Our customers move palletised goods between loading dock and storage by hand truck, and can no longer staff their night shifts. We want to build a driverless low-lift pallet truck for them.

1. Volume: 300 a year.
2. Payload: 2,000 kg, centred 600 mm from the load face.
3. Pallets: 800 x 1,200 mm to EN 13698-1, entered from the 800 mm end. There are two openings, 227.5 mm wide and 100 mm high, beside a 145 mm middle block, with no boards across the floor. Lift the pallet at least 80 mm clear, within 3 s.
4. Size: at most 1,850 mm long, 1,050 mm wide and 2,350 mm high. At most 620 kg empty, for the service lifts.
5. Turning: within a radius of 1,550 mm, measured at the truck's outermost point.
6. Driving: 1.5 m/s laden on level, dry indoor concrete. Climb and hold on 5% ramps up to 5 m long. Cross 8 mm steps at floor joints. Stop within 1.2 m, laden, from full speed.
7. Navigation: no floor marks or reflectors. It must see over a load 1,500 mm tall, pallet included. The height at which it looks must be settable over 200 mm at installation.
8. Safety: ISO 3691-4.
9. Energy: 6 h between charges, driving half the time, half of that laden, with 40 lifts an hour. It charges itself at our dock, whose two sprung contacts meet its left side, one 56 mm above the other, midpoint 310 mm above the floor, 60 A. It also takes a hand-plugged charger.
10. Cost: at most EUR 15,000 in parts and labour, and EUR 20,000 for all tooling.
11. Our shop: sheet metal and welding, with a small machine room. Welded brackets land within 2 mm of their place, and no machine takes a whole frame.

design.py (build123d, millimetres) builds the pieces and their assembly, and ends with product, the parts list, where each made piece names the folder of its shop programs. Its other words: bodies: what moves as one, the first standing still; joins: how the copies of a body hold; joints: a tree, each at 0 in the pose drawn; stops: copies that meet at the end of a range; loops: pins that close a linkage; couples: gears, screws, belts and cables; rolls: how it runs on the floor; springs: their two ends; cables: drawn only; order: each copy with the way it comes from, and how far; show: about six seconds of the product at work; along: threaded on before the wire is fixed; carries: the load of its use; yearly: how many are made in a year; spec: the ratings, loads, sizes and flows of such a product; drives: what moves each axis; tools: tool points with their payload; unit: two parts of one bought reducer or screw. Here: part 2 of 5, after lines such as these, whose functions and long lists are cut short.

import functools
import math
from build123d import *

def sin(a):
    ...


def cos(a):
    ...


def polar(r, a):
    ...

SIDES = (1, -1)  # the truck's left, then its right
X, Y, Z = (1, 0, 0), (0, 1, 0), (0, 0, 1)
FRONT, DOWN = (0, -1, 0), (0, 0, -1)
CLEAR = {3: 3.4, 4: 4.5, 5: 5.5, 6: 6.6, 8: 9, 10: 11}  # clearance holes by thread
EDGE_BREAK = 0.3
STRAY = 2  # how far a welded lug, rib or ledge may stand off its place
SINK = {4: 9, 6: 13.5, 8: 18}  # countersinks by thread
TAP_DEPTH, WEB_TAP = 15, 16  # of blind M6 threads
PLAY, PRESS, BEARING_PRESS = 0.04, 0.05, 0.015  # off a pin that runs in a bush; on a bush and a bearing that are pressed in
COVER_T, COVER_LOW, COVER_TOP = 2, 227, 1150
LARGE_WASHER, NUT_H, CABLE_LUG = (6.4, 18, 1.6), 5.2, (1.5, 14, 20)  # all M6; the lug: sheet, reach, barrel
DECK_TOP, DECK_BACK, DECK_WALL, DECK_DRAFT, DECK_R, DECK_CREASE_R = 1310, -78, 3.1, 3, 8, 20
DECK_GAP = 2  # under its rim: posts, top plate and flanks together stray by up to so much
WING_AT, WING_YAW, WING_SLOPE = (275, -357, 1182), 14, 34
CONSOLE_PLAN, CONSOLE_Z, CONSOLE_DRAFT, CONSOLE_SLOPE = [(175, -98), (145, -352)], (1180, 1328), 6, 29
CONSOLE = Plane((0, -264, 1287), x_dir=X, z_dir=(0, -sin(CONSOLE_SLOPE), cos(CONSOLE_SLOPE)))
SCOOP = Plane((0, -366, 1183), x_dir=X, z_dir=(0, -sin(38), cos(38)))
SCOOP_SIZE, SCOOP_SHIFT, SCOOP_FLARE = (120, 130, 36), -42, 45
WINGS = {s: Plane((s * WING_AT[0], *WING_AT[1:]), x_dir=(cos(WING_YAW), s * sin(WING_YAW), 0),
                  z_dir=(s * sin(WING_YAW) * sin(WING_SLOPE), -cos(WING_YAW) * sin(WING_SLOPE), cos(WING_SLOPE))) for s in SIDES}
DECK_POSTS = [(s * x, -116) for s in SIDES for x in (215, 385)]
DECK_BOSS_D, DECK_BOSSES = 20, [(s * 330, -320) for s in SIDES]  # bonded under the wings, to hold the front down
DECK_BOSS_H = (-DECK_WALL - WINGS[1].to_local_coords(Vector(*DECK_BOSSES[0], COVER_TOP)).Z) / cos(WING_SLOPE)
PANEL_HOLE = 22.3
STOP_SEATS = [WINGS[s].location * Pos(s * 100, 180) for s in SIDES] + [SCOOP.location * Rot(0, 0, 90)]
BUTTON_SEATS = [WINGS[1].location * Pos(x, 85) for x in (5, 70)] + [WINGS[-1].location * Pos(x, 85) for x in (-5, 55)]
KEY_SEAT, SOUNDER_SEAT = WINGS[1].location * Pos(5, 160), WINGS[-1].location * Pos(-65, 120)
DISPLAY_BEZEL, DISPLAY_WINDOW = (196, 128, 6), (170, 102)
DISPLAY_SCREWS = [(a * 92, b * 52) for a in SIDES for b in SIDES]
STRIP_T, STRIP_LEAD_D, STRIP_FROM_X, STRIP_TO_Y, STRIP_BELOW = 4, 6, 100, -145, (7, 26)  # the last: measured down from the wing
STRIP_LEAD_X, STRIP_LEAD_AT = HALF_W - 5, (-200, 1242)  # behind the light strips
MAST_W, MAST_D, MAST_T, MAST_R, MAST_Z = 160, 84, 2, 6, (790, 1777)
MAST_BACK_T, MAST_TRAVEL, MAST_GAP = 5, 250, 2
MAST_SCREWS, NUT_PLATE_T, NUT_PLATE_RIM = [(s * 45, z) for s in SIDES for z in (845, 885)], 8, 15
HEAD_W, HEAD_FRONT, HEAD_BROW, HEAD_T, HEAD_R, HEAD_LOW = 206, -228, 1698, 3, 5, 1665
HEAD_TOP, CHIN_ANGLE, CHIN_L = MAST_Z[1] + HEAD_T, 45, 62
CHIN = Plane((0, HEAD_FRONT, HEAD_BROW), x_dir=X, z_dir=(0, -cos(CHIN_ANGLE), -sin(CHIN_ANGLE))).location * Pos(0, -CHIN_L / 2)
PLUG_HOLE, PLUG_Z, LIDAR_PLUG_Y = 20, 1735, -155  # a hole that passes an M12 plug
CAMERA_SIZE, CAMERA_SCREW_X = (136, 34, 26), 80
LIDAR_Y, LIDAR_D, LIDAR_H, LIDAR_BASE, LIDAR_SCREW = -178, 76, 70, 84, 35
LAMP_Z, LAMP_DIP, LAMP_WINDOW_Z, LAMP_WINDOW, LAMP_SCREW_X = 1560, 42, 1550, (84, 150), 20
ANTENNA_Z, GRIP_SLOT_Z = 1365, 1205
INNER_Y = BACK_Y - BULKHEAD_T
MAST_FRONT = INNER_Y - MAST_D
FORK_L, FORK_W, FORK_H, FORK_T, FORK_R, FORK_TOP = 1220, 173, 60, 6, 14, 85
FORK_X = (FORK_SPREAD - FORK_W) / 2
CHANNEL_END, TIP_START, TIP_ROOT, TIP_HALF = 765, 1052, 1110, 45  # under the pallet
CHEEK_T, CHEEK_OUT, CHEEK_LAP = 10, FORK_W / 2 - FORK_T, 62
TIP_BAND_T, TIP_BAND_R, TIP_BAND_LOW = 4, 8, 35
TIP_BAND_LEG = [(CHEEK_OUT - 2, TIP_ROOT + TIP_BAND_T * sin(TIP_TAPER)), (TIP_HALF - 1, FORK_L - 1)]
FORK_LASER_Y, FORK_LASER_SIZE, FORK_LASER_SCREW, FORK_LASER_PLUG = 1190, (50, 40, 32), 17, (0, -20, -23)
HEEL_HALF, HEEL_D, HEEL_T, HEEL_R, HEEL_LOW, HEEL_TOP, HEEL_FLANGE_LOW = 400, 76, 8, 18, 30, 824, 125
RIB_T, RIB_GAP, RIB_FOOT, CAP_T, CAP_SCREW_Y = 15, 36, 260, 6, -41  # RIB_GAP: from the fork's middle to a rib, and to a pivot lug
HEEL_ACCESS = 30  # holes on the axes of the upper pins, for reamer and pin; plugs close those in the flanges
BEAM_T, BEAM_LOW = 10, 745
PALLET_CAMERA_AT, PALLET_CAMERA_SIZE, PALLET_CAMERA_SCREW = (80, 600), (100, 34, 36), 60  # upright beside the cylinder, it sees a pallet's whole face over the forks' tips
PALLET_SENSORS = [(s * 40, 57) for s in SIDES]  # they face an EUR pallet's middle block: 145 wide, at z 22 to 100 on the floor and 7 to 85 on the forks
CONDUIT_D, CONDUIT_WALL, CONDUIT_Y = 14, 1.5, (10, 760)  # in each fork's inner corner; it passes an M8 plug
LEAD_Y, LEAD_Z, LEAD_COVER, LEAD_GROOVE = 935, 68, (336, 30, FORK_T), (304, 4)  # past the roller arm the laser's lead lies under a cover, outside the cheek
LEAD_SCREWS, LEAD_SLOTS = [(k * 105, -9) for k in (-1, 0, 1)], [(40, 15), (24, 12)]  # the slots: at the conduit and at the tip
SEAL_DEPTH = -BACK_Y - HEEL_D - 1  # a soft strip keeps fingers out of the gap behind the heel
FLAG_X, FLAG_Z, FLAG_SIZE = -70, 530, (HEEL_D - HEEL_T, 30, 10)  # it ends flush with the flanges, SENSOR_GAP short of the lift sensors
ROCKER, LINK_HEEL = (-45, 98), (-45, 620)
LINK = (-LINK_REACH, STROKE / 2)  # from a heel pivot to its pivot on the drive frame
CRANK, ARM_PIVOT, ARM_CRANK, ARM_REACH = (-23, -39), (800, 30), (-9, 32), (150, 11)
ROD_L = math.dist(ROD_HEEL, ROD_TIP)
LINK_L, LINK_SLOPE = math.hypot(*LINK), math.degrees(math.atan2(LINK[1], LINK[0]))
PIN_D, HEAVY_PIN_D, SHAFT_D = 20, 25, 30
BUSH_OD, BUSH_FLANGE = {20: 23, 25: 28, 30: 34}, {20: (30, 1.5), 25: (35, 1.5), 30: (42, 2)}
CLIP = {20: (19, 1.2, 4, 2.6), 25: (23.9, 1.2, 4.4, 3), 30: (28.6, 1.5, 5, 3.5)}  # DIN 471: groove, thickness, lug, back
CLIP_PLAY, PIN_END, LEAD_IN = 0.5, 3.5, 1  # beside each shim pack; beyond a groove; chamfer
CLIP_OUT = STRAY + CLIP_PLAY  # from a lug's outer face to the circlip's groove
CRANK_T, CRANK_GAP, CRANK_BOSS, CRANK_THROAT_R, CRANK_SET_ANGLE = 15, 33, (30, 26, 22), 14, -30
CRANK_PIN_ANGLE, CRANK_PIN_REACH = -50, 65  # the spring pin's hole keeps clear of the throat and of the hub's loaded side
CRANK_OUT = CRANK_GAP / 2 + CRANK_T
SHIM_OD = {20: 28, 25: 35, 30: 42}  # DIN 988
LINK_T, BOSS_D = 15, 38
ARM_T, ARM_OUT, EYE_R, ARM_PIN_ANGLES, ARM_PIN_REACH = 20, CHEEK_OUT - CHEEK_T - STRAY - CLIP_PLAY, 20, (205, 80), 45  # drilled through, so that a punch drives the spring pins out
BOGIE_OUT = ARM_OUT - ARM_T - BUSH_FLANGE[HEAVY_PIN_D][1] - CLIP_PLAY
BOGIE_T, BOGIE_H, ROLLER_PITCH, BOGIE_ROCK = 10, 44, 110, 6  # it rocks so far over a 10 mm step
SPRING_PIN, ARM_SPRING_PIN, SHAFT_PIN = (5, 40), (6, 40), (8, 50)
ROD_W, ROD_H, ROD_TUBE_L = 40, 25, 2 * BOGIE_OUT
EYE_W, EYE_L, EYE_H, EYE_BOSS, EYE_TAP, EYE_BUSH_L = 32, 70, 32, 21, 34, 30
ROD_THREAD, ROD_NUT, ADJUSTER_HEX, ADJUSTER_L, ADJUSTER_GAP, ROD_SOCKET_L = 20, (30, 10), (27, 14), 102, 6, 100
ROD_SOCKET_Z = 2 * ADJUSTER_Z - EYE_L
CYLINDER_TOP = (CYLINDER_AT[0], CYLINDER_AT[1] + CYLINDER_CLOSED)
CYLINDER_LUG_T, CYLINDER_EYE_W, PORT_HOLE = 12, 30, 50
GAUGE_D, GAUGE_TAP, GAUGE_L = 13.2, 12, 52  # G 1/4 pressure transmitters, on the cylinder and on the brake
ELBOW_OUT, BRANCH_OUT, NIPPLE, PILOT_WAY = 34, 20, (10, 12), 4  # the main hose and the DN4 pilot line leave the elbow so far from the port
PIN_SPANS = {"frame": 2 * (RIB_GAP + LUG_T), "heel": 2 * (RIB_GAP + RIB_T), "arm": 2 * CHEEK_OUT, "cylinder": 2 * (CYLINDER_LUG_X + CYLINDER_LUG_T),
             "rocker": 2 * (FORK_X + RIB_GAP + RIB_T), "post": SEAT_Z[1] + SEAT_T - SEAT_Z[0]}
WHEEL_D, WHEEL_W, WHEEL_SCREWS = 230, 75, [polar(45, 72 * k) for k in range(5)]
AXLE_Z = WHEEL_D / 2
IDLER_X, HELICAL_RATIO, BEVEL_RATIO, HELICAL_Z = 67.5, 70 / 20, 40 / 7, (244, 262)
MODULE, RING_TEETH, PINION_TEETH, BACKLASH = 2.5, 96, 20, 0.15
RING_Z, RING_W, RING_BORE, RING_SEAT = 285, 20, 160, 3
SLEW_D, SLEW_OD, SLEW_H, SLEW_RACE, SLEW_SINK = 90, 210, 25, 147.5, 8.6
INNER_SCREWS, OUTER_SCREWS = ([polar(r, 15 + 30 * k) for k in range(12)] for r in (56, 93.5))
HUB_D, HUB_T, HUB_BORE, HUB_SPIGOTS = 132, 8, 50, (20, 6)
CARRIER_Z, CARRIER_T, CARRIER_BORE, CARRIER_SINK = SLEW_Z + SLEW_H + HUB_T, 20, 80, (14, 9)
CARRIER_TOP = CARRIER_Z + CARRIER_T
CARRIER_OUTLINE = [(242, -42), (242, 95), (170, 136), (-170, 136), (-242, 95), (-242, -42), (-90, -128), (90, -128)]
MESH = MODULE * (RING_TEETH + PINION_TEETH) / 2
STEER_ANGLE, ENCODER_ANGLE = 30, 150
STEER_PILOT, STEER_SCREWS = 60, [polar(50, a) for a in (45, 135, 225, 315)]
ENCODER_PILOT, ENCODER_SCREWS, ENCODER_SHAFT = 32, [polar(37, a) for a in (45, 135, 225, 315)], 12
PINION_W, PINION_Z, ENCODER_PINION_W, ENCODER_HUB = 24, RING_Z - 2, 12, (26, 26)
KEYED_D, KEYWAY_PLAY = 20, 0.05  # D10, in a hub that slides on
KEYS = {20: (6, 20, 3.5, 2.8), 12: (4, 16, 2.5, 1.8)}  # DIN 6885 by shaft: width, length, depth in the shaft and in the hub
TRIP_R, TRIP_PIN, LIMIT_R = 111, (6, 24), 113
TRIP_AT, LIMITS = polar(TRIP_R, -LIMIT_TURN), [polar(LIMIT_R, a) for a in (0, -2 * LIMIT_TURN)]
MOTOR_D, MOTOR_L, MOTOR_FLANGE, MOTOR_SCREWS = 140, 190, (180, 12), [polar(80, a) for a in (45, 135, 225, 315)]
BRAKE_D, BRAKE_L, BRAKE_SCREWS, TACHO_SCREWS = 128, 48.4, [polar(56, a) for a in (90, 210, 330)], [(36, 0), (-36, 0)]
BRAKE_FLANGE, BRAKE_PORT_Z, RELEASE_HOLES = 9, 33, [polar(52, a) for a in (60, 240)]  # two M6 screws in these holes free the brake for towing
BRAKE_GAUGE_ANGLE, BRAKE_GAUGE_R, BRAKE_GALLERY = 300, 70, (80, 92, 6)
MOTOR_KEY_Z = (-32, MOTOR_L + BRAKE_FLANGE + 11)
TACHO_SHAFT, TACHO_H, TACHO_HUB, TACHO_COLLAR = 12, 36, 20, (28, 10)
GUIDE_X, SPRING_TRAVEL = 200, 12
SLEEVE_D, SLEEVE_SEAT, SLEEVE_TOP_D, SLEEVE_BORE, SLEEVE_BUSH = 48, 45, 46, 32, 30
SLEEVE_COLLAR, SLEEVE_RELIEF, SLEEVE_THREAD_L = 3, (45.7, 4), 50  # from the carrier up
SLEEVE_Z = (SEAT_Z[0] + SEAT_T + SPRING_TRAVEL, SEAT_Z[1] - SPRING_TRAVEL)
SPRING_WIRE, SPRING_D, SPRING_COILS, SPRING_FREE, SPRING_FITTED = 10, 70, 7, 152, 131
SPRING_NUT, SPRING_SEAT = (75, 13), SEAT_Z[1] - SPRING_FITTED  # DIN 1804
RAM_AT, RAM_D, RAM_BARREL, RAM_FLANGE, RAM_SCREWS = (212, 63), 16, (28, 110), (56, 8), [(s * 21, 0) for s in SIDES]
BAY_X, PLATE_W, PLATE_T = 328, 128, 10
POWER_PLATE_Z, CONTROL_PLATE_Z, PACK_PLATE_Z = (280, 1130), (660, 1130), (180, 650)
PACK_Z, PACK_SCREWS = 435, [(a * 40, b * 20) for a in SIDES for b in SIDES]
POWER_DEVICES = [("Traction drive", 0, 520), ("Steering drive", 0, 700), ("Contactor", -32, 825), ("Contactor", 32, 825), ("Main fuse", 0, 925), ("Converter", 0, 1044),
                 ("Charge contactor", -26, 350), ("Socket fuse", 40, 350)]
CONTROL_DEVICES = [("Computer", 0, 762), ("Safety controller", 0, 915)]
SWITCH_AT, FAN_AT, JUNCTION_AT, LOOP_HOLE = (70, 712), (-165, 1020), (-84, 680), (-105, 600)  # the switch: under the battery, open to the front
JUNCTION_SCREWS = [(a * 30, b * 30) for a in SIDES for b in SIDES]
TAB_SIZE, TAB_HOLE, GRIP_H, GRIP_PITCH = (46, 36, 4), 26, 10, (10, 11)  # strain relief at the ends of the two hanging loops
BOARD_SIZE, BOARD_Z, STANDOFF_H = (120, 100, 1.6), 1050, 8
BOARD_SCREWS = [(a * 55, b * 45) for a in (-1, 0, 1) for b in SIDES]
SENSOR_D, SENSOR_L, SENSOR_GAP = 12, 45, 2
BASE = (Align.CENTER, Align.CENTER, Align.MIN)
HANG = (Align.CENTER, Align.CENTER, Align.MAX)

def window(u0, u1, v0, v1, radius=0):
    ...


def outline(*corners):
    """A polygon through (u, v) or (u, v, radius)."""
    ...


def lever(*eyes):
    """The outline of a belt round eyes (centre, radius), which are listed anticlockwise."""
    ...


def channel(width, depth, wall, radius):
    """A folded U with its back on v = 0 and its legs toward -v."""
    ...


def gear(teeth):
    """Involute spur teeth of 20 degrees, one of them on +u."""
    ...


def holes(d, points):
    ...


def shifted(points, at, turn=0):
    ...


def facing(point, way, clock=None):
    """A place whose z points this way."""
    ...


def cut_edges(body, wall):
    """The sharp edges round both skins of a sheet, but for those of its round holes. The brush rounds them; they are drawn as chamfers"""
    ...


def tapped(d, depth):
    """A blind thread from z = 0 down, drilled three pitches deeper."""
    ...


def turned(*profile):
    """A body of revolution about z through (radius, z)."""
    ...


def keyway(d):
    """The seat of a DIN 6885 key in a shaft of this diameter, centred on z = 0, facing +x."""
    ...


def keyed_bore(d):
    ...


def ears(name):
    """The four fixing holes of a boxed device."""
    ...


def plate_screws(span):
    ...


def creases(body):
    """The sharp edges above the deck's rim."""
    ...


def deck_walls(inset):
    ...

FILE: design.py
@functools.cache
def deck_body(inset):
    """Two sloping wings, a raised console and a scoop for the front stop button; inset by the wall, it is the forming tool."""
    with BuildPart() as console:
        with BuildSketch(Plane.XY.offset(CONSOLE_Z[0])):
            add(outline(*[(x, y, 40) for x, y in CONSOLE_PLAN], *[(-x, y, 40) for x, y in CONSOLE_PLAN[::-1]]))
            if inset:
                offset(amount=-inset)
        extrude(amount=CONSOLE_Z[1] - CONSOLE_Z[0] - inset, taper=CONSOLE_DRAFT)
        split(bisect_by=CONSOLE.offset(-inset), keep=Keep.BOTTOM)
        fillet(console.edges().group_by(Axis.Z)[-1].sort_by(Axis.Y)[0], DECK_CREASE_R - inset)
        fillet([e for e in creases(console) if (e @ 0.5).Z > CONSOLE_Z[0] + 1], DECK_R - inset)
    with BuildPart() as scoop:
        with BuildSketch(SCOOP.offset(-inset)):
            grow = inset * math.tan(math.radians(SCOOP_FLARE / 2))
            with Locations((0, SCOOP_SHIFT)):
                RectangleRounded(SCOOP_SIZE[0] + 2 * grow, SCOOP_SIZE[1] + 2 * grow, 20 + grow)
        extrude(amount=SCOOP_SIZE[2], taper=-SCOOP_FLARE)
        fillet(scoop.faces().sort_by(Axis(SCOOP.origin, SCOOP.z_dir))[0].edges(), DECK_R + inset)
    with BuildPart() as body:
        add(deck_walls(inset))
        for wing in WINGS.values():
            split(bisect_by=wing.offset(-inset), keep=Keep.BOTTOM)
        fillet([e for e in body.edges().group_by(Axis.Z)[-1] if 100 < abs((e @ 0.5).X) < 300], DECK_CREASE_R - inset)
        fillet([e for e in creases(body) if e.bounding_box().size.X > 0.1], DECK_R - inset)
        split(bisect_by=CONSOLE.offset(-inset - 1), keep=Keep.BOTTOM)
        add(console.part)
        add(scoop.part, mode=Mode.SUBTRACT)
        fillet([e for e in creases(body) if abs((e @ 0.5).X) > 100 or (e @ 0.5).Y > MAST_FRONT], 4 + inset)  # the console's foot
        fillet(creases(body), 6 - inset)  # the scoop's rim
    return body.part


MAST_OPENING = (-MAST_W / 2 - MAST_GAP, MAST_W / 2 + MAST_GAP, MAST_FRONT - MAST_GAP, INNER_Y + MAST_GAP, 6)
STRIP_LEADS = [facing((s * STRIP_LEAD_X, *STRIP_LEAD_AT), (s, 0, 0)) for s in SIDES]


def make_deck():
    with BuildPart() as part:
        add(deck_body(0))
        add(deck_body(DECK_WALL), mode=Mode.SUBTRACT)
        split(bisect_by=Plane.XY.offset(COVER_TOP + DECK_GAP), keep=Keep.TOP)  # it stands on its posts, clear of the covers
        extrude(Plane.XY.offset(DECK_TOP - 15) * window(*MAST_OPENING), 50, mode=Mode.SUBTRACT)
        with BuildSketch(CONSOLE):
            RectangleRounded(*DISPLAY_WINDOW, 6)
            add(holes(CLEAR[4], DISPLAY_SCREWS))
        extrude(amount=-2 * DECK_WALL, mode=Mode.SUBTRACT)
        with Locations(*STOP_SEATS, *BUTTON_SEATS, KEY_SEAT, SOUNDER_SEAT):
            Cylinder(PANEL_HOLE / 2, 3 * DECK_WALL, mode=Mode.SUBTRACT)
        extrude(Plane.XY.offset(DECK_TOP) * holes(CLEAR[6], DECK_POSTS), -2 * DECK_WALL, mode=Mode.SUBTRACT)
        with Locations(*STRIP_LEADS):
            Cylinder(STRIP_LEAD_D / 2, 6 * DECK_WALL, mode=Mode.SUBTRACT)
    return part.part


def make_deck_boss():
    with BuildPart() as part:
        Cylinder(DECK_BOSS_D / 2, 2 * DECK_BOSS_H, align=BASE)
        split(bisect_by=Plane((0, 0, DECK_BOSS_H), z_dir=(0, -sin(WING_SLOPE), cos(WING_SLOPE))), keep=Keep.BOTTOM)
        with Locations(facing((0, 0, 0), DOWN)):
            add(tapped(6, TAP_DEPTH), mode=Mode.SUBTRACT)
    return part.part


# Mast
def make_mast_column(edge=EDGE_BREAK):
    with BuildPart() as part:
        extrude(Pos(0, -MAST_D) * Rot(0, 0, 180) * channel(MAST_W, MAST_D, MAST_T, MAST_R), MAST_Z[1] - MAST_Z[0])
        with BuildSketch(Plane.XZ):
            with Locations((0, LAMP_WINDOW_Z - MAST_Z[0])):
                RectangleRounded(*LAMP_WINDOW, 14)
            with Locations((0, GRIP_SLOT_Z - MAST_Z[0])):
                SlotOverall(56, 11)
            add(holes(PLUG_HOLE, [(0, PLUG_Z - MAST_Z[0])]))
        extrude(amount=MAST_D, mode=Mode.SUBTRACT)
        if edge:
            chamfer(cut_edges(part, MAST_T), edge)
    return part.part


def make_mast_back():
    with BuildPart() as part:
        with BuildSketch():
            add(window(-MAST_W / 2 + MAST_T, MAST_W / 2 - MAST_T, *MAST_Z))
            add(holes(CLEAR[8], MAST_SCREWS), mode=Mode.SUBTRACT)
            add(holes(CLEAR[6], [(s * LAMP_SCREW_X, LAMP_Z) for s in SIDES]), mode=Mode.SUBTRACT)
            add(holes(SENSOR_D, [(0, ANTENNA_Z)]), mode=Mode.SUBTRACT)
        extrude(amount=MAST_BACK_T)
    return part.part


def make_nut_plate():
    (x, low), (_, high) = MAST_SCREWS[:2]
    with BuildPart() as part:
        with BuildSketch():
            add(window(-x - NUT_PLATE_RIM, x + NUT_PLATE_RIM, low - NUT_PLATE_RIM, high + NUT_PLATE_RIM, 6))
            add(holes(8, MAST_SCREWS), mode=Mode.SUBTRACT)
        extrude(amount=NUT_PLATE_T)
    return part.part


LIDAR_SCREWS = [(a * LIDAR_SCREW, LIDAR_Y + b * LIDAR_SCREW) for a in SIDES for b in SIDES]
CAMERA_SCREWS = [(s * CAMERA_SCREW_X, 0) for s in SIDES]


def head_profile(inset):
    """The head seen from the side, so far inside the hood's skin."""
    top, front, brow = HEAD_TOP - inset, HEAD_FRONT + inset, HEAD_BROW + inset * math.tan(math.radians(CHIN_ANGLE / 2))
    chin = (HEAD_FRONT + CHIN_L * sin(CHIN_ANGLE) + inset * cos(CHIN_ANGLE), HEAD_BROW - CHIN_L * cos(CHIN_ANGLE) + inset * sin(CHIN_ANGLE))
    rise = HEAD_T - inset
    radius = HEAD_R + rise
    end = [(chin[0] + rise * cos(CHIN_ANGLE), chin[1] + rise * sin(CHIN_ANGLE))] if rise else []
    return Plane.YZ * outline((INNER_Y, top), (front, top, radius), (front, brow, radius), chin, *end, (INNER_Y, HEAD_TOP - 2 * HEAD_T))


def make_head_hood():
    with BuildPart() as part:
        extrude(head_profile(0), HEAD_W / 2, both=True)
        extrude(head_profile(HEAD_T), HEAD_W / 2, both=True, mode=Mode.SUBTRACT)
        with BuildSketch(Plane.XY.offset(HEAD_TOP)):
            for s in SIDES:
                add(window(s * MAST_W / 2, s * HEAD_W, MAST_FRONT, 0, 3))
            add(holes(3, LIDAR_SCREWS))
            add(holes(PLUG_HOLE, [(0, LIDAR_PLUG_Y)]))
        extrude(amount=-HEAD_T, mode=Mode.SUBTRACT)
        with BuildSketch(CHIN):
            Circle(PLUG_HOLE / 2)
            add(holes(3, CAMERA_SCREWS))
        extrude(amount=-HEAD_T, mode=Mode.SUBTRACT)
    return part.part


def make_head_box():
    """Back and sides of the head, welded to the column's front and into the hood."""
    with BuildPart() as part:
        extrude(Pos(0, MAST_FRONT, HEAD_LOW) * channel(HEAD_W, MAST_FRONT - HEAD_FRONT, HEAD_T, HEAD_R), MAST_Z[1] - HEAD_LOW)
        extrude(head_profile(HEAD_T), HEAD_W, both=True, mode=Mode.INTERSECT)
        extrude(Plane.XZ.offset(-MAST_FRONT) * holes(PLUG_HOLE, [(0, PLUG_Z)]), HEAD_T, mode=Mode.SUBTRACT)
    return part.part


# Fork frame
def make_fork(edge=EDGE_BREAK):
    with BuildPart() as part:
        extrude(Plane.XZ.offset(HEEL_T) * channel(FORK_W, FORK_H, FORK_T, FORK_R), -CHANNEL_END - HEEL_T)
        if edge:
            chamfer(cut_edges(part, FORK_T), edge)
    return part.part


def make_conduit():
    return make_ring(CONDUIT_D - 2 * CONDUIT_WALL, CONDUIT_D, CONDUIT_Y[1] - CONDUIT_Y[0])


def make_fork_cheek():
    """All four are alike; the laser's lead passes the slots of the inner ones."""
    under, y = FORK_TOP - FORK_T, ARM_PIVOT[0]
    (slot_l, slot_h), (tip_l, tip_h) = LEAD_SLOTS
    slot_end, slot_top = CHANNEL_END + slot_l, CHEEK_LAP + slot_h
    groove_end, groove_top = LEAD_Y + LEAD_GROOVE[0] / 2, LEAD_Z + LEAD_GROOVE[1] / 2
    with BuildPart() as part:
        with BuildSketch():
            add(outline((y - 240, CHEEK_LAP), (slot_end, CHEEK_LAP, 7), (slot_end, slot_top, 7), (CHANNEL_END, slot_top), (CHANNEL_END, FORK_TOP), (TIP_START, FORK_TOP),
                        (TIP_START, under), (TIP_ROOT, under), (TIP_ROOT, TIP_BAND_LOW), (TIP_START - 40, 10, 60), (y - 50, 10, 60), (y - 240, 32)))
            add(window(groove_end - tip_l, groove_end, groove_top - tip_h, groove_top, 5), mode=Mode.SUBTRACT)
            add(holes(HEAVY_PIN_D, [ARM_PIVOT]), mode=Mode.SUBTRACT)
            add(holes(4, shifted(LEAD_SCREWS, (LEAD_Y, LEAD_Z))), mode=Mode.SUBTRACT)
        extrude(amount=CHEEK_T)
    return part.part


def make_lead_cover():
    """Its grooved face lies on z = 0, against the cheek; the bevelled ends slide past a pallet's block."""
    length, width, t = LEAD_COVER
    with BuildPart() as part:
        with BuildSketch(Plane.XZ):
            Trapezoid(length, t, 45, align=(Align.CENTER, Align.MIN))
        extrude(amount=width / 2, both=True)
        with BuildSketch():
            SlotOverall(*LEAD_GROOVE)
        extrude(amount=LEAD_GROOVE[1], mode=Mode.SUBTRACT)
        with Locations(*[(u, v, t) for u, v in LEAD_SCREWS]):
            CounterSinkHole(CLEAR[4] / 2, SINK[4] / 2, counter_sink_angle=90)
    return part.part


def make_tip_plate():
    with BuildPart() as part:
        with BuildSketch():
            right = [(CHEEK_OUT, TIP_START), (CHEEK_OUT, TIP_ROOT, 40), (TIP_HALF, FORK_L, 14)]
            add(outline(*right, *[(-c[0], *c[1:]) for c in right[::-1]]))
        extrude(amount=FORK_T)
        with Locations(*[(s * FORK_LASER_SCREW, FORK_LASER_Y, FORK_T) for s in SIDES]):
            CounterSinkHole(CLEAR[4] / 2, SINK[4] / 2, counter_sink_angle=90)
    return part.part


def make_tip_band():
    height = FORK_TOP - FORK_T - TIP_BAND_LOW
    with BuildPart() as part:
        with BuildSketch():
            with BuildLine():
                FilletPolyline(*TIP_BAND_LEG, *[(-x, y) for x, y in TIP_BAND_LEG[::-1]], radius=TIP_BAND_R + TIP_BAND_T)
                offset(amount=TIP_BAND_T, side=Side.LEFT)
            make_face()
        extrude(amount=height, dir=Z)
        with BuildSketch(Plane.XZ.offset(-FORK_L)):
            with Locations((0, height / 2)):
                RectangleRounded(44, 18, 4)  # the fork laser looks out here
        extrude(amount=2 * TIP_BAND_T, mode=Mode.SUBTRACT)
    return part.part


HEEL_SCREWS = shifted([(0, s * PALLET_CAMERA_SCREW) for s in SIDES], PALLET_CAMERA_AT) + shifted(JUNCTION_SCREWS, JUNCTION_AT)  # sunk in the load face


def make_heel_wall(edge=EDGE_BREAK):
    between = FORK_X - FORK_W / 2
    with BuildPart() as part:
        extrude(Plane.XY.offset(HEEL_LOW) * channel(2 * HEEL_HALF, HEEL_D, HEEL_T, HEEL_R), HEEL_TOP - HEEL_LOW)
        with BuildSketch(Plane.XZ):
            for s in SIDES:  # it stands on the forks; the rocker shaft goes in below the flanges
                add(outline((s * between, 0), (s * between, FORK_TOP), (s * (FORK_X + FORK_W / 2), FORK_TOP), (s * (HEEL_HALF - 50), HEEL_FLANGE_LOW), (s * HEEL_HALF, HEEL_FLANGE_LOW), (s * HEEL_HALF, 0)))
            with Locations(PALLET_CAMERA_AT):
                RectangleRounded(PALLET_CAMERA_SIZE[1] - 6, PALLET_CAMERA_SIZE[0] - 10, 6)
            add(holes(SENSOR_D, PALLET_SENSORS))
        extrude(amount=HEEL_D, mode=Mode.SUBTRACT)
        extrude(Plane.YZ * holes(HEEL_ACCESS, [LINK_HEEL, CYLINDER_TOP]), HEEL_HALF, both=True, mode=Mode.SUBTRACT)
        with Locations(*[facing((x, 0, z), Y) for x, z in HEEL_SCREWS]):
            CounterSinkHole(CLEAR[4] / 2, SINK[4] / 2, counter_sink_angle=90)
        if edge:
            chamfer(cut_edges(part, HEEL_T), edge)
    return part.part


def make_heel_rib(edge=EDGE_BREAK):
    under = FORK_TOP - FORK_T
    with BuildPart() as part:
        with BuildSketch():
            add(outline((-HEEL_D, HEEL_LOW, 25), (60, HEEL_LOW, 60), (RIB_FOOT, under - 18), (RIB_FOOT, under), (-HEEL_T, under), (-HEEL_T, HEEL_TOP), (-HEEL_D, HEEL_TOP)))
            add(holes(BUSH_OD[SHAFT_D], [ROCKER]), mode=Mode.SUBTRACT)
            add(holes(PIN_D, [LINK_HEEL]), mode=Mode.SUBTRACT)
            add(holes(HEEL_ACCESS, [CYLINDER_TOP]), mode=Mode.SUBTRACT)
        extrude(amount=RIB_T)
        with Locations(facing((CAP_SCREW_Y, HEEL_TOP, RIB_T / 2), Y)):
            add(tapped(6, TAP_DEPTH), mode=Mode.SUBTRACT)
        if edge:
            chamfer(cut_edges(part, RIB_T), edge)
    return part.part


def make_heel_beam():
    half = FORK_X - RIB_GAP - RIB_T
    with BuildPart() as part:
        extrude(window(-half, half, BEAM_LOW, HEEL_TOP), BEAM_T)
    return part.part


def make_heel_lug():
    low, notch = CYLINDER_TOP[1] - 30, BEAM_T - HEEL_D
    with BuildPart() as part:
        with BuildSketch():
            add(outline((-HEEL_D, low, 20), (-HEEL_T, low), (-HEEL_T, HEEL_TOP), (notch, HEEL_TOP), (notch, BEAM_LOW), (-HEEL_D, BEAM_LOW)))
            add(holes(HEAVY_PIN_D, [CYLINDER_TOP]), mode=Mode.SUBTRACT)
        extrude(amount=CYLINDER_LUG_T)
    return part.part


def make_lift_flag():
    with BuildPart() as part:
        with BuildSketch():
            Rectangle(*FLAG_SIZE[:2], align=(Align.MAX, Align.CENTER))
        extrude(amount=FLAG_SIZE[2])
    return part.part


CAP_SCREWS = [(s * FORK_X + k * (RIB_GAP + RIB_T / 2), CAP_SCREW_Y) for s in SIDES for k in SIDES]


def make_heel_cap():
    with BuildPart() as part:
        with BuildSketch():
            add(outline((HEEL_HALF, 0, HEEL_R + HEEL_T), (-HEEL_HALF, 0, HEEL_R + HEEL_T), (-HEEL_HALF, -HEEL_D, 3), (HEEL_HALF, -HEEL_D, 3)))
            add(holes(CLEAR[6], CAP_SCREWS), mode=Mode.SUBTRACT)
        extrude(amount=CAP_T)
    return part.part


# Lift linkage
def make_bell_crank():
    hub, far, near = CRANK_BOSS
    with BuildPart() as part:
        with BuildSketch() as side:
            add(lever(((0, 0), hub), (LINK, far)))
            add(lever(((0, 0), hub), (CRANK, near)))
            fillet(side.vertices().sort_by_distance((-1.3 * hub, -hub / 2, 0))[0], CRANK_THROAT_R)
            Circle(SHAFT_D / 2, mode=Mode.SUBTRACT)
            add(holes(BUSH_OD[PIN_D], [LINK]), mode=Mode.SUBTRACT)
            add(holes(HEAVY_PIN_D, [CRANK]), mode=Mode.SUBTRACT)
        extrude(amount=CRANK_T)
        with Locations(facing((0, 0, CRANK_T / 2), (*polar(1, CRANK_PIN_ANGLE), 0))):
            Cylinder(SHAFT_PIN[0] / 2, 2 * CRANK_PIN_REACH, mode=Mode.SUBTRACT)
        with Locations(facing((*CRANK, CRANK_T / 2), (*polar(1, CRANK_SET_ANGLE), 0))):
            Cylinder(3, near + 2, align=BASE, mode=Mode.SUBTRACT)  # M6, for the crank pin's set screw, on the side that the rod doesn't load
    return part.part


def make_link_plate():
    with BuildPart() as part:
        with BuildSketch():
            SlotCenterPoint((LINK_L / 2, 0), (0, 0), 2 * BOSS_D - 18)
            add(holes(BOSS_D + 0.3, [(0, 0), (LINK_L, 0)]), mode=Mode.SUBTRACT)
        extrude(amount=LINK_T)
    return part.part


def boss(d, length):
    """A tube that takes a flanged bush for this pin at each end."""
    with BuildPart() as part:
        Cylinder(BOSS_D / 2, length)
        Cylinder(BUSH_OD[d] / 2, length, mode=Mode.SUBTRACT)
        chamfer(part.edges().filter_by(GeomType.CIRCLE), LEAD_IN)
    return part.part


def make_link_boss():
    return boss(PIN_D, 2 * CRANK_OUT)


def make_rod_tube():
    return boss(HEAVY_PIN_D, ROD_TUBE_L)


ROD_START, ROD_END = ROD_SOCKET_Z + ROD_SOCKET_L, ROD_L - math.sqrt(BOSS_D**2 - ROD_H**2) / 2 - 1


def make_push_rod():
    """A flat bar along z from the heel pin."""
    with BuildPart() as part:
        with BuildSketch(Plane.XY.offset(ROD_START)):
            Rectangle(ROD_W, ROD_H)
        extrude(amount=ROD_END - ROD_START)
        with Locations(facing((0, 0, ROD_L), X)):
            Cylinder(BOSS_D / 2, ROD_W, mode=Mode.SUBTRACT)  # coped to the tube
    return part.part


def make_rod_socket():
    """The rod's welded end; its thread is left-handed."""
    with BuildPart() as part:
        Box(EYE_W, EYE_H, ROD_SOCKET_L, align=BASE)
        with Locations(facing((0, 0, 0), DOWN)):
            add(tapped(ROD_THREAD, EYE_TAP), mode=Mode.SUBTRACT)
    return part.part


def make_rod_eye():
    with BuildPart() as part:
        with BuildSketch() as side:
            Circle(EYE_BOSS)
            add(window(0, EYE_L, -EYE_H / 2, EYE_H / 2))
            fillet([v for v in side.vertices() if 0 < v.X < EYE_BOSS - 1], 12)
            Circle(BUSH_OD[HEAVY_PIN_D] / 2, mode=Mode.SUBTRACT)
        extrude(amount=EYE_W)
        with Locations(facing((EYE_L, 0, EYE_W / 2), X)):
            add(tapped(ROD_THREAD, EYE_TAP), mode=Mode.SUBTRACT)
    return part.part


def make_roller_arm():
    with BuildPart() as part:
        with BuildSketch():
            add(lever(((0, 0), EYE_R), (ARM_REACH, EYE_R), (ARM_CRANK, EYE_R)))
            Circle(BUSH_OD[HEAVY_PIN_D] / 2, mode=Mode.SUBTRACT)
            add(holes(HEAVY_PIN_D, [ARM_CRANK, ARM_REACH]), mode=Mode.SUBTRACT)
        extrude(amount=ARM_T)
        with Locations(*[facing((*at, ARM_T / 2), (*polar(1, a), 0)) for at, a in zip((ARM_CRANK, ARM_REACH), ARM_PIN_ANGLES)]):
            Cylinder(ARM_SPRING_PIN[0] / 2, 2 * ARM_PIN_REACH, mode=Mode.SUBTRACT)
    return part.part


def make_bogie_plate():
    axles = [(s * ROLLER_PITCH / 2, 0) for s in SIDES]
    with BuildPart() as part:
        with BuildSketch():
            SlotCenterToCenter(ROLLER_PITCH, BOGIE_H)
            Circle(BUSH_OD[HEAVY_PIN_D] / 2, mode=Mode.SUBTRACT)
            add(holes(PIN_D, axles), mode=Mode.SUBTRACT)
        extrude(amount=BOGIE_T)
        with Locations(*[facing((u, v, BOGIE_T / 2), Y) for u, v in axles]):
            Cylinder(SPRING_PIN[0] / 2, BOGIE_H + 2, mode=Mode.SUBTRACT)
    return part.part


def pin(d, length, grooves=(), cross=(), cross_d=SPRING_PIN[0]):
    """A ground pin along z about its middle, with circlip grooves that start so far out, and cross holes along x."""
    with BuildPart() as part:
        Cylinder((d - PLAY) / 2, length)
        chamfer(part.edges().filter_by(GeomType.CIRCLE), LEAD_IN)
        for z in (s * (g + (CLIP[d][1] + 0.1) / 2) for g in grooves for s in SIDES):
            with Locations((0, 0, z)):
                Cylinder(d, CLIP[d][1] + 0.1, mode=Mode.SUBTRACT)
                Cylinder(CLIP[d][0] / 2, CLIP[d][1] + 0.1)
        for z in cross:
            with Locations(facing((0, 0, z), X)):
                Cylinder(cross_d / 2, 2 * d, mode=Mode.SUBTRACT)
    return part.part


def clipped_pin(d, use, cross=(), length=None):
    groove = PIN_SPANS[use] / 2 + CLIP_OUT
    return pin(d, length or 2 * (groove + CLIP[d][1] + 0.1 + PIN_END), [groove], cross, SHAFT_PIN[0])


CRANK_X = [s * FORK_X + k * (CRANK_OUT - CRANK_T / 2) for s in SIDES for k in SIDES]  # middles of the four plates


def make_frame_pin():
    return clipped_pin(PIN_D, "frame")


def make_heel_pin():
    return clipped_pin(PIN_D, "heel")


def make_arm_pin():
    return clipped_pin(HEAVY_PIN_D, "arm", length=FORK_W)  # it ends within the fork's width


def make_cylinder_pin():
    return clipped_pin(HEAVY_PIN_D, "cylinder")


def make_rocker_shaft():
    return clipped_pin(SHAFT_D, "rocker", CRANK_X)


def make_guide_post():
    return clipped_pin(SHAFT_D, "post")


def make_crank_pin():
    return pin(HEAVY_PIN_D, 2 * (RIB_GAP - STRAY - CLIP_PLAY))  # set screws hold it, and the heel ribs shut it in


def make_cross_pin():
    return pin(HEAVY_PIN_D, 2 * ARM_OUT, cross=[s * (ARM_OUT - ARM_T / 2) for s in SIDES], cross_d=ARM_SPRING_PIN[0])


def make_roller_axle():
    return pin(PIN_D, 2 * BOGIE_OUT, cross=[s * (BOGIE_OUT - BOGIE_T / 2) for s in SIDES])


# Sprung carrier and steering
STEER_AT, ENCODER_AT = polar(MESH, STEER_ANGLE), polar(MESH, ENCODER_ANGLE)
GUIDES, RAMS = ([(s * x, y) for s in SIDES] for x, y in ((GUIDE_X, 0), RAM_AT))
CARRIER_BORES = [(CARRIER_BORE, [(0, 0)]), (STEER_PILOT, [STEER_AT]), (ENCODER_PILOT, [ENCODER_AT]), (SLEEVE_SEAT, GUIDES)]
CARRIER_TAPS = [(8, MOTOR_SCREWS), (6, shifted(STEER_SCREWS, STEER_AT, STEER_ANGLE) + [at for ram in RAMS for at in shifted(RAM_SCREWS, ram)]),
                (5, shifted(ENCODER_SCREWS, ENCODER_AT, ENCODER_ANGLE)), (SENSOR_D, LIMITS)]


def make_carrier():
    with BuildPart() as part:
        with BuildSketch():
            add(outline(*[(x, y, 25) for x, y in CARRIER_OUTLINE]))
            for d, points in CARRIER_BORES + CARRIER_TAPS:
                add(holes(d, points), mode=Mode.SUBTRACT)
        extrude(amount=CARRIER_T)
        with Locations(*[(x, y, CARRIER_T) for x, y in INNER_SCREWS]):
            CounterBoreHole(CLEAR[8] / 2, CARRIER_SINK[0] / 2, CARRIER_SINK[1])
    return part.part


SLEEVE_L, SLEEVE_STEP = SLEEVE_Z[1] - SLEEVE_Z[0], CARRIER_TOP - SLEEVE_Z[0]
SLEEVE_THREAD = [SLEEVE_STEP + SLEEVE_COLLAR + SLEEVE_RELIEF[1] + z for z in (0, SLEEVE_THREAD_L)]


def make_guide_sleeve():
    """Its collar lies on the carrier, and it is welded from below, clear of the thread for the spring's nut."""
    seat, outer, relief, top, bush = (d / 2 for d in (SLEEVE_SEAT - PLAY, SLEEVE_D, SLEEVE_RELIEF[0], SLEEVE_TOP_D, BUSH_OD[SHAFT_D]))
    collar, (low, high), c = SLEEVE_STEP + SLEEVE_COLLAR, SLEEVE_THREAD, LEAD_IN
    return turned((bush + c / 2, 0), (seat - c, 0), (seat, c), (seat, SLEEVE_STEP), (outer, SLEEVE_STEP), (outer, collar), (relief, collar), (relief, low), (outer, low),
                  (outer, high - c), (top, high), (top, SLEEVE_L - c), (top - c, SLEEVE_L), (bush + c / 2, SLEEVE_L), (bush, SLEEVE_L - c / 2), (bush, c / 2))


def make_suspension_spring():
    with BuildPart() as part:
        Cylinder(SPRING_D / 2, SPRING_FITTED, align=BASE)
        Cylinder(SPRING_D / 2 - SPRING_WIRE, SPRING_FITTED, align=BASE, mode=Mode.SUBTRACT)
    return part.part


def make_bearing_hub():
    """Centres the slewing bearing's inner ring under the motor."""
    low, high, bore, c = (SLEW_D - PLAY) / 2, (CARRIER_BORE - PLAY) / 2, HUB_BORE / 2, LEAD_IN
    bottom, top = -HUB_SPIGOTS[0], HUB_T + HUB_SPIGOTS[1]
    with BuildPart() as part:
        add(turned((bore, bottom), (low - c, bottom), (low, bottom + c), (low, 0), (HUB_D / 2, 0), (HUB_D / 2, HUB_T), (high, HUB_T), (high, top - c), (high - c, top), (bore, top)))
        extrude(holes(CLEAR[8], INNER_SCREWS), HUB_T, mode=Mode.SUBTRACT)
    return part.part


def make_ring_gear():
    with BuildPart() as part:
        extrude(gear(RING_TEETH), RING_W, dir=Z)
        floor, c = RING_W - RING_SEAT, LEAD_IN / 2
        add(turned((0, 0), (RING_BORE / 2 + c, 0), (RING_BORE / 2, c), (RING_BORE / 2, floor), (SLEW_OD / 2, floor), (SLEW_OD / 2, RING_W - c), (SLEW_OD / 2 + c, RING_W), (0, RING_W)), mode=Mode.SUBTRACT)
        extrude(holes(CLEAR[8], OUTER_SCREWS), RING_W, mode=Mode.SUBTRACT)
        extrude(holes(TRIP_PIN[0], [TRIP_AT]), RING_W, mode=Mode.SUBTRACT)
    return part.part

def make_steering_pinion():
    with BuildPart() as part:
        extrude(gear(PINION_TEETH), PINION_W, dir=Z)
        extrude(keyed_bore(KEYED_D), PINION_W, mode=Mode.SUBTRACT)
    return part.part


def make_encoder_pinion():
    with BuildPart() as part:
        extrude(gear(PINION_TEETH), ENCODER_PINION_W, dir=Z)
        Cylinder(ENCODER_HUB[0] / 2, ENCODER_HUB[1], align=BASE)
        extrude(keyed_bore(ENCODER_SHAFT), ENCODER_HUB[1], mode=Mode.SUBTRACT)
    return part.part


# Plates for the controls
def mounting_plate(span, devices, board=()):
    with BuildPart() as part:
        with BuildSketch():
            add(window(-PLATE_W / 2, PLATE_W / 2, *span, 5))
            add(holes(CLEAR[6], plate_screws(span)), mode=Mode.SUBTRACT)
            for name, x, z in devices:
                add(holes(5, shifted(ears(name), (x, z))), mode=Mode.SUBTRACT)
            if board:
                add(holes(3, board), mode=Mode.SUBTRACT)
        extrude(amount=PLATE_T)
    return part.part


def make_power_plate():
    return mounting_plate(POWER_PLATE_Z, POWER_DEVICES)


def make_control_plate():
    return mounting_plate(CONTROL_PLATE_Z, CONTROL_DEVICES, shifted(BOARD_SCREWS, (0, BOARD_Z)))


def make_pack_plate():
    """The power pack is screwed to it on the bench, and comes out with it to the front."""
    with BuildPart() as part:
        add(mounting_plate(PACK_PLATE_Z, []))
        with Locations(*[facing((u, PACK_Z + v, 0), DOWN) for u, v in PACK_SCREWS]):
            CounterSinkHole(CLEAR[8] / 2, SINK[8] / 2, counter_sink_angle=90)
    return part.part


def make_io_board():
    with BuildPart() as part:
        with BuildSketch():
            Rectangle(*BOARD_SIZE[:2])
            add(holes(3.2, BOARD_SCREWS), mode=Mode.SUBTRACT)
        extrude(amount=BOARD_SIZE[2])
    return part.part


# Standard parts
SCREW_HEADS = {"ISO4762": {3: (5.5, 3), 4: (7, 4), 5: (8.5, 5), 6: (10, 6), 8: (13, 8), 10: (16, 10)}, "ISO7380": {6: (10.5, 3.3), 8: (14, 4.4)},
               "ISO10642": {4: (8.96, 2.48), 6: (13.44, 3.72), 8: (17.92, 4.96)}, "ISO7045": {3: (5.6, 2.4)}, "ISO4026": {4: (4, 0), 6: (6, 0), 8: (8, 0)}}


@functools.cache
def make_screw(name):
    """A screw by its name, such as ISO4762 M8x20: the bearing face on z = 0, the shank down."""
    standard, size = name.split()
    d, length = map(float, size.lstrip("M").split("x"))
    head, height = SCREW_HEADS[standard][d]
    r, top = head / 2, 0 if standard == "ISO10642" else height
    crown = {"ISO4762": [(d / 2, 0), (r, 0), (r, 0.9 * height), (0.9 * r, height)], "ISO10642": [(d / 2, -height), (r, 0)], "ISO4026": [(r, 0)]}.get(
        standard, [(d / 2, 0), (r, 0), (r, 0.2 * height), (0.8 * r, 0.7 * height), (0.5 * r, height)])
    with BuildPart() as part:
        add(turned((0, -length), (d / 2 - 0.5, -length), (d / 2, 0.5 - length), *crown, (0, top)))
        with BuildSketch(Plane.XY.offset(top)):
            RegularPolygon(0.22 * head, 6, major_radius=False)
        extrude(amount=-max(0.55 * height, 1.5), mode=Mode.SUBTRACT)
    return part.part


def make_nut(d, flats, height):
    with BuildPart() as part:
        with BuildSketch():
            RegularPolygon(flats / 2, 6, major_radius=False)
            Circle(d / 2, mode=Mode.SUBTRACT)
        extrude(amount=height)
    return part.part


def make_spring_nut():
    """Slotted for a hook spanner."""
    outside, height = SPRING_NUT
    with BuildPart() as part:
        with BuildSketch():
            Circle(outside / 2)
            with PolarLocations(outside / 2, 4):
                Rectangle(7, 8, mode=Mode.SUBTRACT)
            Circle(SLEEVE_D / 2, mode=Mode.SUBTRACT)
        extrude(amount=height)
    return part.part


def make_rod_adjuster():
    with BuildPart() as part:
        Cylinder(ROD_THREAD / 2, ADJUSTER_L)
        chamfer(part.edges().filter_by(GeomType.CIRCLE), LEAD_IN)
        with BuildSketch():
            RegularPolygon(ADJUSTER_HEX[0] / 2, 6, major_radius=False)
        extrude(amount=ADJUSTER_HEX[1] / 2, both=True)
    return part.part


def make_ring(bore, outside, height):
    """A washer, shim, tube, plain bush or bearing ring on z = 0."""
    with BuildPart() as part:
        Cylinder(outside / 2, height, align=BASE)
        Cylinder(bore / 2, height, align=BASE, mode=Mode.SUBTRACT)
    return part.part


def make_shim(d, thickness):
    return make_ring(d, SHIM_OD[d], thickness)


def make_flanged_bush(d, length):
    (flange, t), outer = BUSH_FLANGE[d], (BUSH_OD[d] + PRESS) / 2
    return turned((d / 2, t - length), (outer - 0.2, t - length), (outer, t - length + 0.6), (outer, 0), (flange / 2, 0), (flange / 2, t), (d / 2, t, 0.9 * t))


def make_circlip(d):
    groove, t, lug, back = CLIP[d]
    inner = groove / 2
    with BuildPart() as part:
        with BuildSketch():
            with Locations((0, 0.2 * back)):
                Circle(inner + 0.8 * back)
            add(window(-6, 6, -inner - lug, -0.6 * inner))
            Circle(inner + lug, mode=Mode.INTERSECT)
            Circle(inner, mode=Mode.SUBTRACT)
            add(window(-2, 2, -d, 0), mode=Mode.SUBTRACT)
            add(holes(2, [(s * 4, -math.sqrt((inner + lug / 2) ** 2 - 16)) for s in SIDES]), mode=Mode.SUBTRACT)  # for the pliers
        extrude(amount=t)
    return part.part


def make_spring_pin(d, length):
    with BuildPart() as part:
        Cylinder(d / 2, length)
        chamfer(part.edges().filter_by(GeomType.CIRCLE), 0.22 * d, 0.09 * d)
        Cylinder(0.31 * d, length, mode=Mode.SUBTRACT)
        Box(0.12 * d, d, length, align=(Align.CENTER, Align.MAX, Align.CENTER), mode=Mode.SUBTRACT)
    return part.part


def make_grooved_pin():
    with BuildPart() as part:
        Cylinder(TRIP_PIN[0] / 2, TRIP_PIN[1], align=BASE)
        chamfer(part.edges().filter_by(GeomType.CIRCLE), 0.6)
    return part.part


def make_key(d):
    width, length, _, _ = KEYS[d]
    with BuildPart() as part:
        with BuildSketch():
            SlotOverall(length, width)
        extrude(amount=width)
    return part.part


def make_standoff():
    with BuildPart() as part:
        with BuildSketch():
            RegularPolygon(2.75, 6, major_radius=False)
        extrude(amount=STANDOFF_H)
        Cylinder(1.5, 6, align=HANG)
        with Locations((0, 0, STANDOFF_H)):
            Cylinder(1.5, 6, align=HANG, mode=Mode.SUBTRACT)
    return part.part


def make_cable_lug():
    sheet, reach, barrel = CABLE_LUG
    with BuildPart() as part:
        with BuildSketch():
            add(lever(((0, 0), 7), ((reach, 0), 5.5)))
            Circle(LARGE_WASHER[0] / 2, mode=Mode.SUBTRACT)
        extrude(amount=sheet)
        extrude(holes(10, [(reach, 0)]), barrel)
    return part.part


def make_grommet():
    r = PLUG_HOLE / 2
    return turned((r - 3, -10), (r - 0.5, -10), (r, -9), (r, 0), (r + 3, 0), (r + 3, 2), (r - 3, 2, 1.5))


def make_hole_plug():
    r = HEEL_ACCESS / 2
    return turned((0, 0), (r - 1.5, 0), (r - 1.5, -HEEL_T), (r - 0.5, -HEEL_T), (r, 1 - HEEL_T), (r, 0), (r + 2, 0), (r + 2, 1.5, 1), (0, 1.5))


def make_cable_grip():
    """A slit rubber plug that grips two thick and two thin leads."""
    u, v = (pitch / 2 for pitch in GRIP_PITCH)
    with BuildPart() as part:
        Cylinder(TAB_HOLE / 2, TAB_SIZE[2], align=HANG)
        Cylinder(TAB_HOLE / 2 + 2, GRIP_H, align=BASE)
        for d, row in ((6, v), (4, -v)):
            extrude(holes(d, [(s * u, row) for s in SIDES]), GRIP_H, both=True, mode=Mode.SUBTRACT)
    return part.part


def make_side_seal():
    with BuildPart() as part:
        Box(HEEL_T, SEAL_DEPTH, HEEL_TOP - HEEL_FLANGE_LOW, align=(Align.CENTER, Align.MAX, Align.MIN))
    return part.part


def make_top_seal():
    with BuildPart() as part:
        with BuildSketch():
            add(window(3 - HEEL_HALF, HEEL_HALF - 3, -SEAL_DEPTH, 0))
            add(holes(22, [(x, -SEAL_DEPTH - 3) for x, _ in MAST_SCREWS[::2]]), mode=Mode.SUBTRACT)  # it passes the mast's screws
        extrude(amount=CAP_T)
    return part.part


# Upright wheel gearbox; its teeth are drawn as their pitch bodies
def make_gearbox_housing():
    low, high = HELICAL_Z
    side = Plane.YZ * Pos(0, AXLE_Z)
    with BuildPart() as part:
        extrude(Plane.XY.offset(low - 8) * lever(((0, 0), 48), ((IDLER_X, 0), 61)), high - low + 16)
        with Locations((0, 0, RING_Z)):
            Cylinder(SLEW_OD / 2, RING_Z - high - 8, align=HANG)
            Cylinder((RING_BORE - PLAY) / 2, 6, align=BASE)
        extrude(Plane.XY.offset(AXLE_Z) * window(44, 104, -45, 45, 14), low - 8 - AXLE_Z)
        with Locations(Location(side)):
            add(turned((0, 10), (45, 10), (45, 44), (75, 44, 4), (75, 104, 4), (56, 104), (56, 110, 3), (0, 110)))
            add(turned((0, 10), (22.55, 10), (22.55, 52), (66, 52), (66, 97), (0, 97)), mode=Mode.SUBTRACT)  # oil room of the bevel stage
        extrude(Plane.XY.offset(low - 2) * lever(((0, 0), 19), ((IDLER_X, 0), 55)), high - low + 4, mode=Mode.SUBTRACT)
        extrude(Plane.XY.offset(low) * holes(26.1, [(IDLER_X, 0)]), -80, mode=Mode.SUBTRACT)
        extrude(Plane.XY.offset(high) * holes(30.1, [(0, 0)]), 40, mode=Mode.SUBTRACT)
        extrude(Plane.XY.offset(RING_Z) * holes(8, OUTER_SCREWS), -14, mode=Mode.SUBTRACT)
    return part.part


def make_gearbox_input():
    low, high = HELICAL_Z
    with BuildPart() as part:
        add(turned((0, low - 1.9), (15, low - 1.9), (15, high + 0.3), (18, high + 0.3), (18, high + 1.9), (15, high + 1.9), (15, CARRIER_TOP - 15), (0, CARRIER_TOP - 15)))
        extrude(Plane.XY.offset(CARRIER_TOP) * keyed_bore(KEYED_D), -47, mode=Mode.SUBTRACT)
    return part.part


def make_gearbox_idler():
    low, high = HELICAL_Z
    return turned((0, AXLE_Z + 42), (7.2, AXLE_Z + 42), (10.3, AXLE_Z + 60), (10.3, AXLE_Z + 68), (13, AXLE_Z + 68), (13, low), (IDLER_X - 15.3, low), (IDLER_X - 15.3, high), (0, high))


def make_gearbox_output():
    with BuildPart() as part:
        add(turned((0, -16), (29.98, -16), (29.98, -8), (60, -8), (60, 8), (22.5, 8), (22.5, 82), (42, 82), (42, IDLER_X + 7.6), (60, IDLER_X + 10.8), (60, 94), (0, 94)))
        extrude(holes(10, WHEEL_SCREWS), 8, both=True, mode=Mode.SUBTRACT)
    return part.part


def make_wheel_rim():
    half = WHEEL_W / 2
    with BuildPart() as part:
        add(turned((30, -18), (84, -18, 6), (84, -half), (92, -half), (92, half), (84, half), (84, -8, 6), (30, -8)))
        extrude(holes(CLEAR[10], WHEEL_SCREWS), -half, mode=Mode.SUBTRACT)
    return part.part


def make_wheel_tyre():
    half = WHEEL_W / 2
    return turned((92, -half), (WHEEL_D / 2, 3 - half, 6), (WHEEL_D / 2, half - 3, 6), (92, half))


def make_slew_outer_ring():
    with BuildPart() as part:
        add(make_ring(SLEW_RACE + 1, SLEW_OD, SLEW_H))
        with Locations(*[(x, y, SLEW_H) for x, y in OUTER_SCREWS]):
            CounterBoreHole(CLEAR[8] / 2, 7, SLEW_SINK)
        with Locations((0, 0, SLEW_H / 2)):
            add(turned((SLEW_RACE / 2, -7.2), (SLEW_RACE / 2 + 7.2, 0), (SLEW_RACE / 2, 7.2)), mode=Mode.SUBTRACT)  # raceway
    return part.part


def make_slew_inner_ring():
    with BuildPart() as part:
        add(make_ring(SLEW_D, SLEW_RACE - 1, SLEW_H))
        extrude(holes(8, INNER_SCREWS), SLEW_H, mode=Mode.SUBTRACT)
        with Locations((0, 0, SLEW_H / 2)):
            add(turned((SLEW_RACE / 2 - 7.1, 0), (SLEW_RACE / 2, -7.1), (SLEW_RACE / 2 + 7.1, 0), (SLEW_RACE / 2, 7.1)))  # the rollers
    return part.part


def make_motor_stator():
    r, pilot = MOTOR_D / 2, (CARRIER_BORE - PLAY) / 2
    with BuildPart() as part:
        add(turned((12.55, -4), (pilot, -4), (pilot, 0), (MOTOR_FLANGE[0] / 2, 0), (MOTOR_FLANGE[0] / 2, MOTOR_FLANGE[1]), (r, MOTOR_FLANGE[1]), (r, MOTOR_L, 2),
                   (12.55, MOTOR_L), (12.55, MOTOR_L - 25), (38, MOTOR_L - 25), (38, 30), (12.55, 30)))
        with Locations((0, 0, MOTOR_L / 2)):
            with PolarLocations(r, 30):
                Box(10, 6, MOTOR_L - 60, mode=Mode.SUBTRACT)  # cooling ribs
        with Locations((r + 5, 0, MOTOR_L - 45)):
            Box(30, 56, 50)  # terminal box
        extrude(holes(CLEAR[8], MOTOR_SCREWS), MOTOR_FLANGE[1], mode=Mode.SUBTRACT)
        extrude(Plane.XY.offset(MOTOR_L) * holes(6, BRAKE_SCREWS), -16, mode=Mode.SUBTRACT)
    return part.part


def make_motor_rotor():
    r, stub, step = KEYED_D / 2, (TACHO_SHAFT - 0.02) / 2, MOTOR_L + BRAKE_FLANGE + 25
    top = MOTOR_L + BRAKE_FLANGE + BRAKE_L + TACHO_H + TACHO_COLLAR[1]
    with BuildPart() as part:
        add(turned((0, -45), (r - 1, -45), (r, -44), (r, -10), (12.5, -10), (12.5, 35), (37.5, 35), (37.5, MOTOR_L - 30), (12.5, MOTOR_L - 30), (12.5, MOTOR_L), (r, MOTOR_L), (r, step),
                   (stub, step), (stub, top - 0.5), (stub - 0.5, top), (0, top)))
        with Locations(*[(0, 0, z) for z in MOTOR_KEY_Z]):
            add(keyway(KEYED_D), mode=Mode.SUBTRACT)
        extrude(Plane.XY.offset(top) * window(TACHO_SHAFT / 2 - 1, r, -r, r), -TACHO_COLLAR[1], mode=Mode.SUBTRACT)  # flat for the encoder hub's set screw
    return part.part


def make_brake_flange():
    """The steel face that the lining runs on."""
    with BuildPart() as part:
        add(make_ring(45, BRAKE_D, BRAKE_FLANGE))
        extrude(holes(6.4, BRAKE_SCREWS), BRAKE_FLANGE, mode=Mode.SUBTRACT)
    return part.part


BRAKE_GAUGE = facing((*polar(BRAKE_GAUGE_R, BRAKE_GAUGE_ANGLE), BRAKE_PORT_Z), (*polar(1, BRAKE_GAUGE_ANGLE), 0), Z)


def make_brake_body():
    gallery = sum(BRAKE_GALLERY[:2]) / 4
    with BuildPart() as part:
        add(turned((17.5, 9.3), (BRAKE_D / 2 - 0.5, 9.3), (BRAKE_D / 2 - 0.5, 16.2), (BRAKE_D / 2, 16.2), (BRAKE_D / 2, BRAKE_L, 1.3), (17.5, BRAKE_L)))
        extrude(holes(10, BRAKE_SCREWS), 10)
        extrude(holes(6.4, BRAKE_SCREWS), BRAKE_L, mode=Mode.SUBTRACT)
        extrude(Plane.XY.offset(BRAKE_L) * holes(4, TACHO_SCREWS), -8, mode=Mode.SUBTRACT)
        extrude(Plane.XY.offset(BRAKE_L) * holes(CLEAR[6], RELEASE_HOLES), -32, mode=Mode.SUBTRACT)
        with Locations(facing((0, -BRAKE_D / 2 - NIPPLE[1], BRAKE_PORT_Z), FRONT)):  # the booster's nipple
            Cylinder(NIPPLE[0] / 2, NIPPLE[1] + 1, align=HANG)
            Cylinder(PILOT_WAY / 2, BRAKE_D / 2 + NIPPLE[1] - gallery, align=HANG, mode=Mode.SUBTRACT)
        with Locations(BRAKE_GAUGE):  # the pressure transmitter's port
            Cylinder(11, GAUGE_TAP, align=HANG)
            Cylinder(GAUGE_D / 2, GAUGE_TAP, align=HANG, mode=Mode.SUBTRACT)
            Cylinder(PILOT_WAY / 2, BRAKE_GAUGE_R - gallery, align=HANG, mode=Mode.SUBTRACT)
        with Locations((0, 0, BRAKE_PORT_Z - BRAKE_GALLERY[2] / 2)):
            add(make_ring(*BRAKE_GALLERY), mode=Mode.SUBTRACT)
    return part.part


def make_brake_disc():
    with BuildPart() as part:
        add(turned((0, 0.15), (50, 0.15), (50, 9.15), (17, 9.15), (17, 21), (0, 21)))
        extrude(keyed_bore(KEYED_D), 21, mode=Mode.SUBTRACT)
    return part.part


def make_motor_encoder():
    bore = TACHO_HUB / 2 + 0.05
    with BuildPart() as part:
        add(turned((bore, 0), (42, 0), (42, 3), (29, 3), (29, TACHO_H - 0.5, 3), (bore, TACHO_H - 0.5)))
        extrude(holes(CLEAR[4], TACHO_SCREWS), 3, mode=Mode.SUBTRACT)
    return part.part
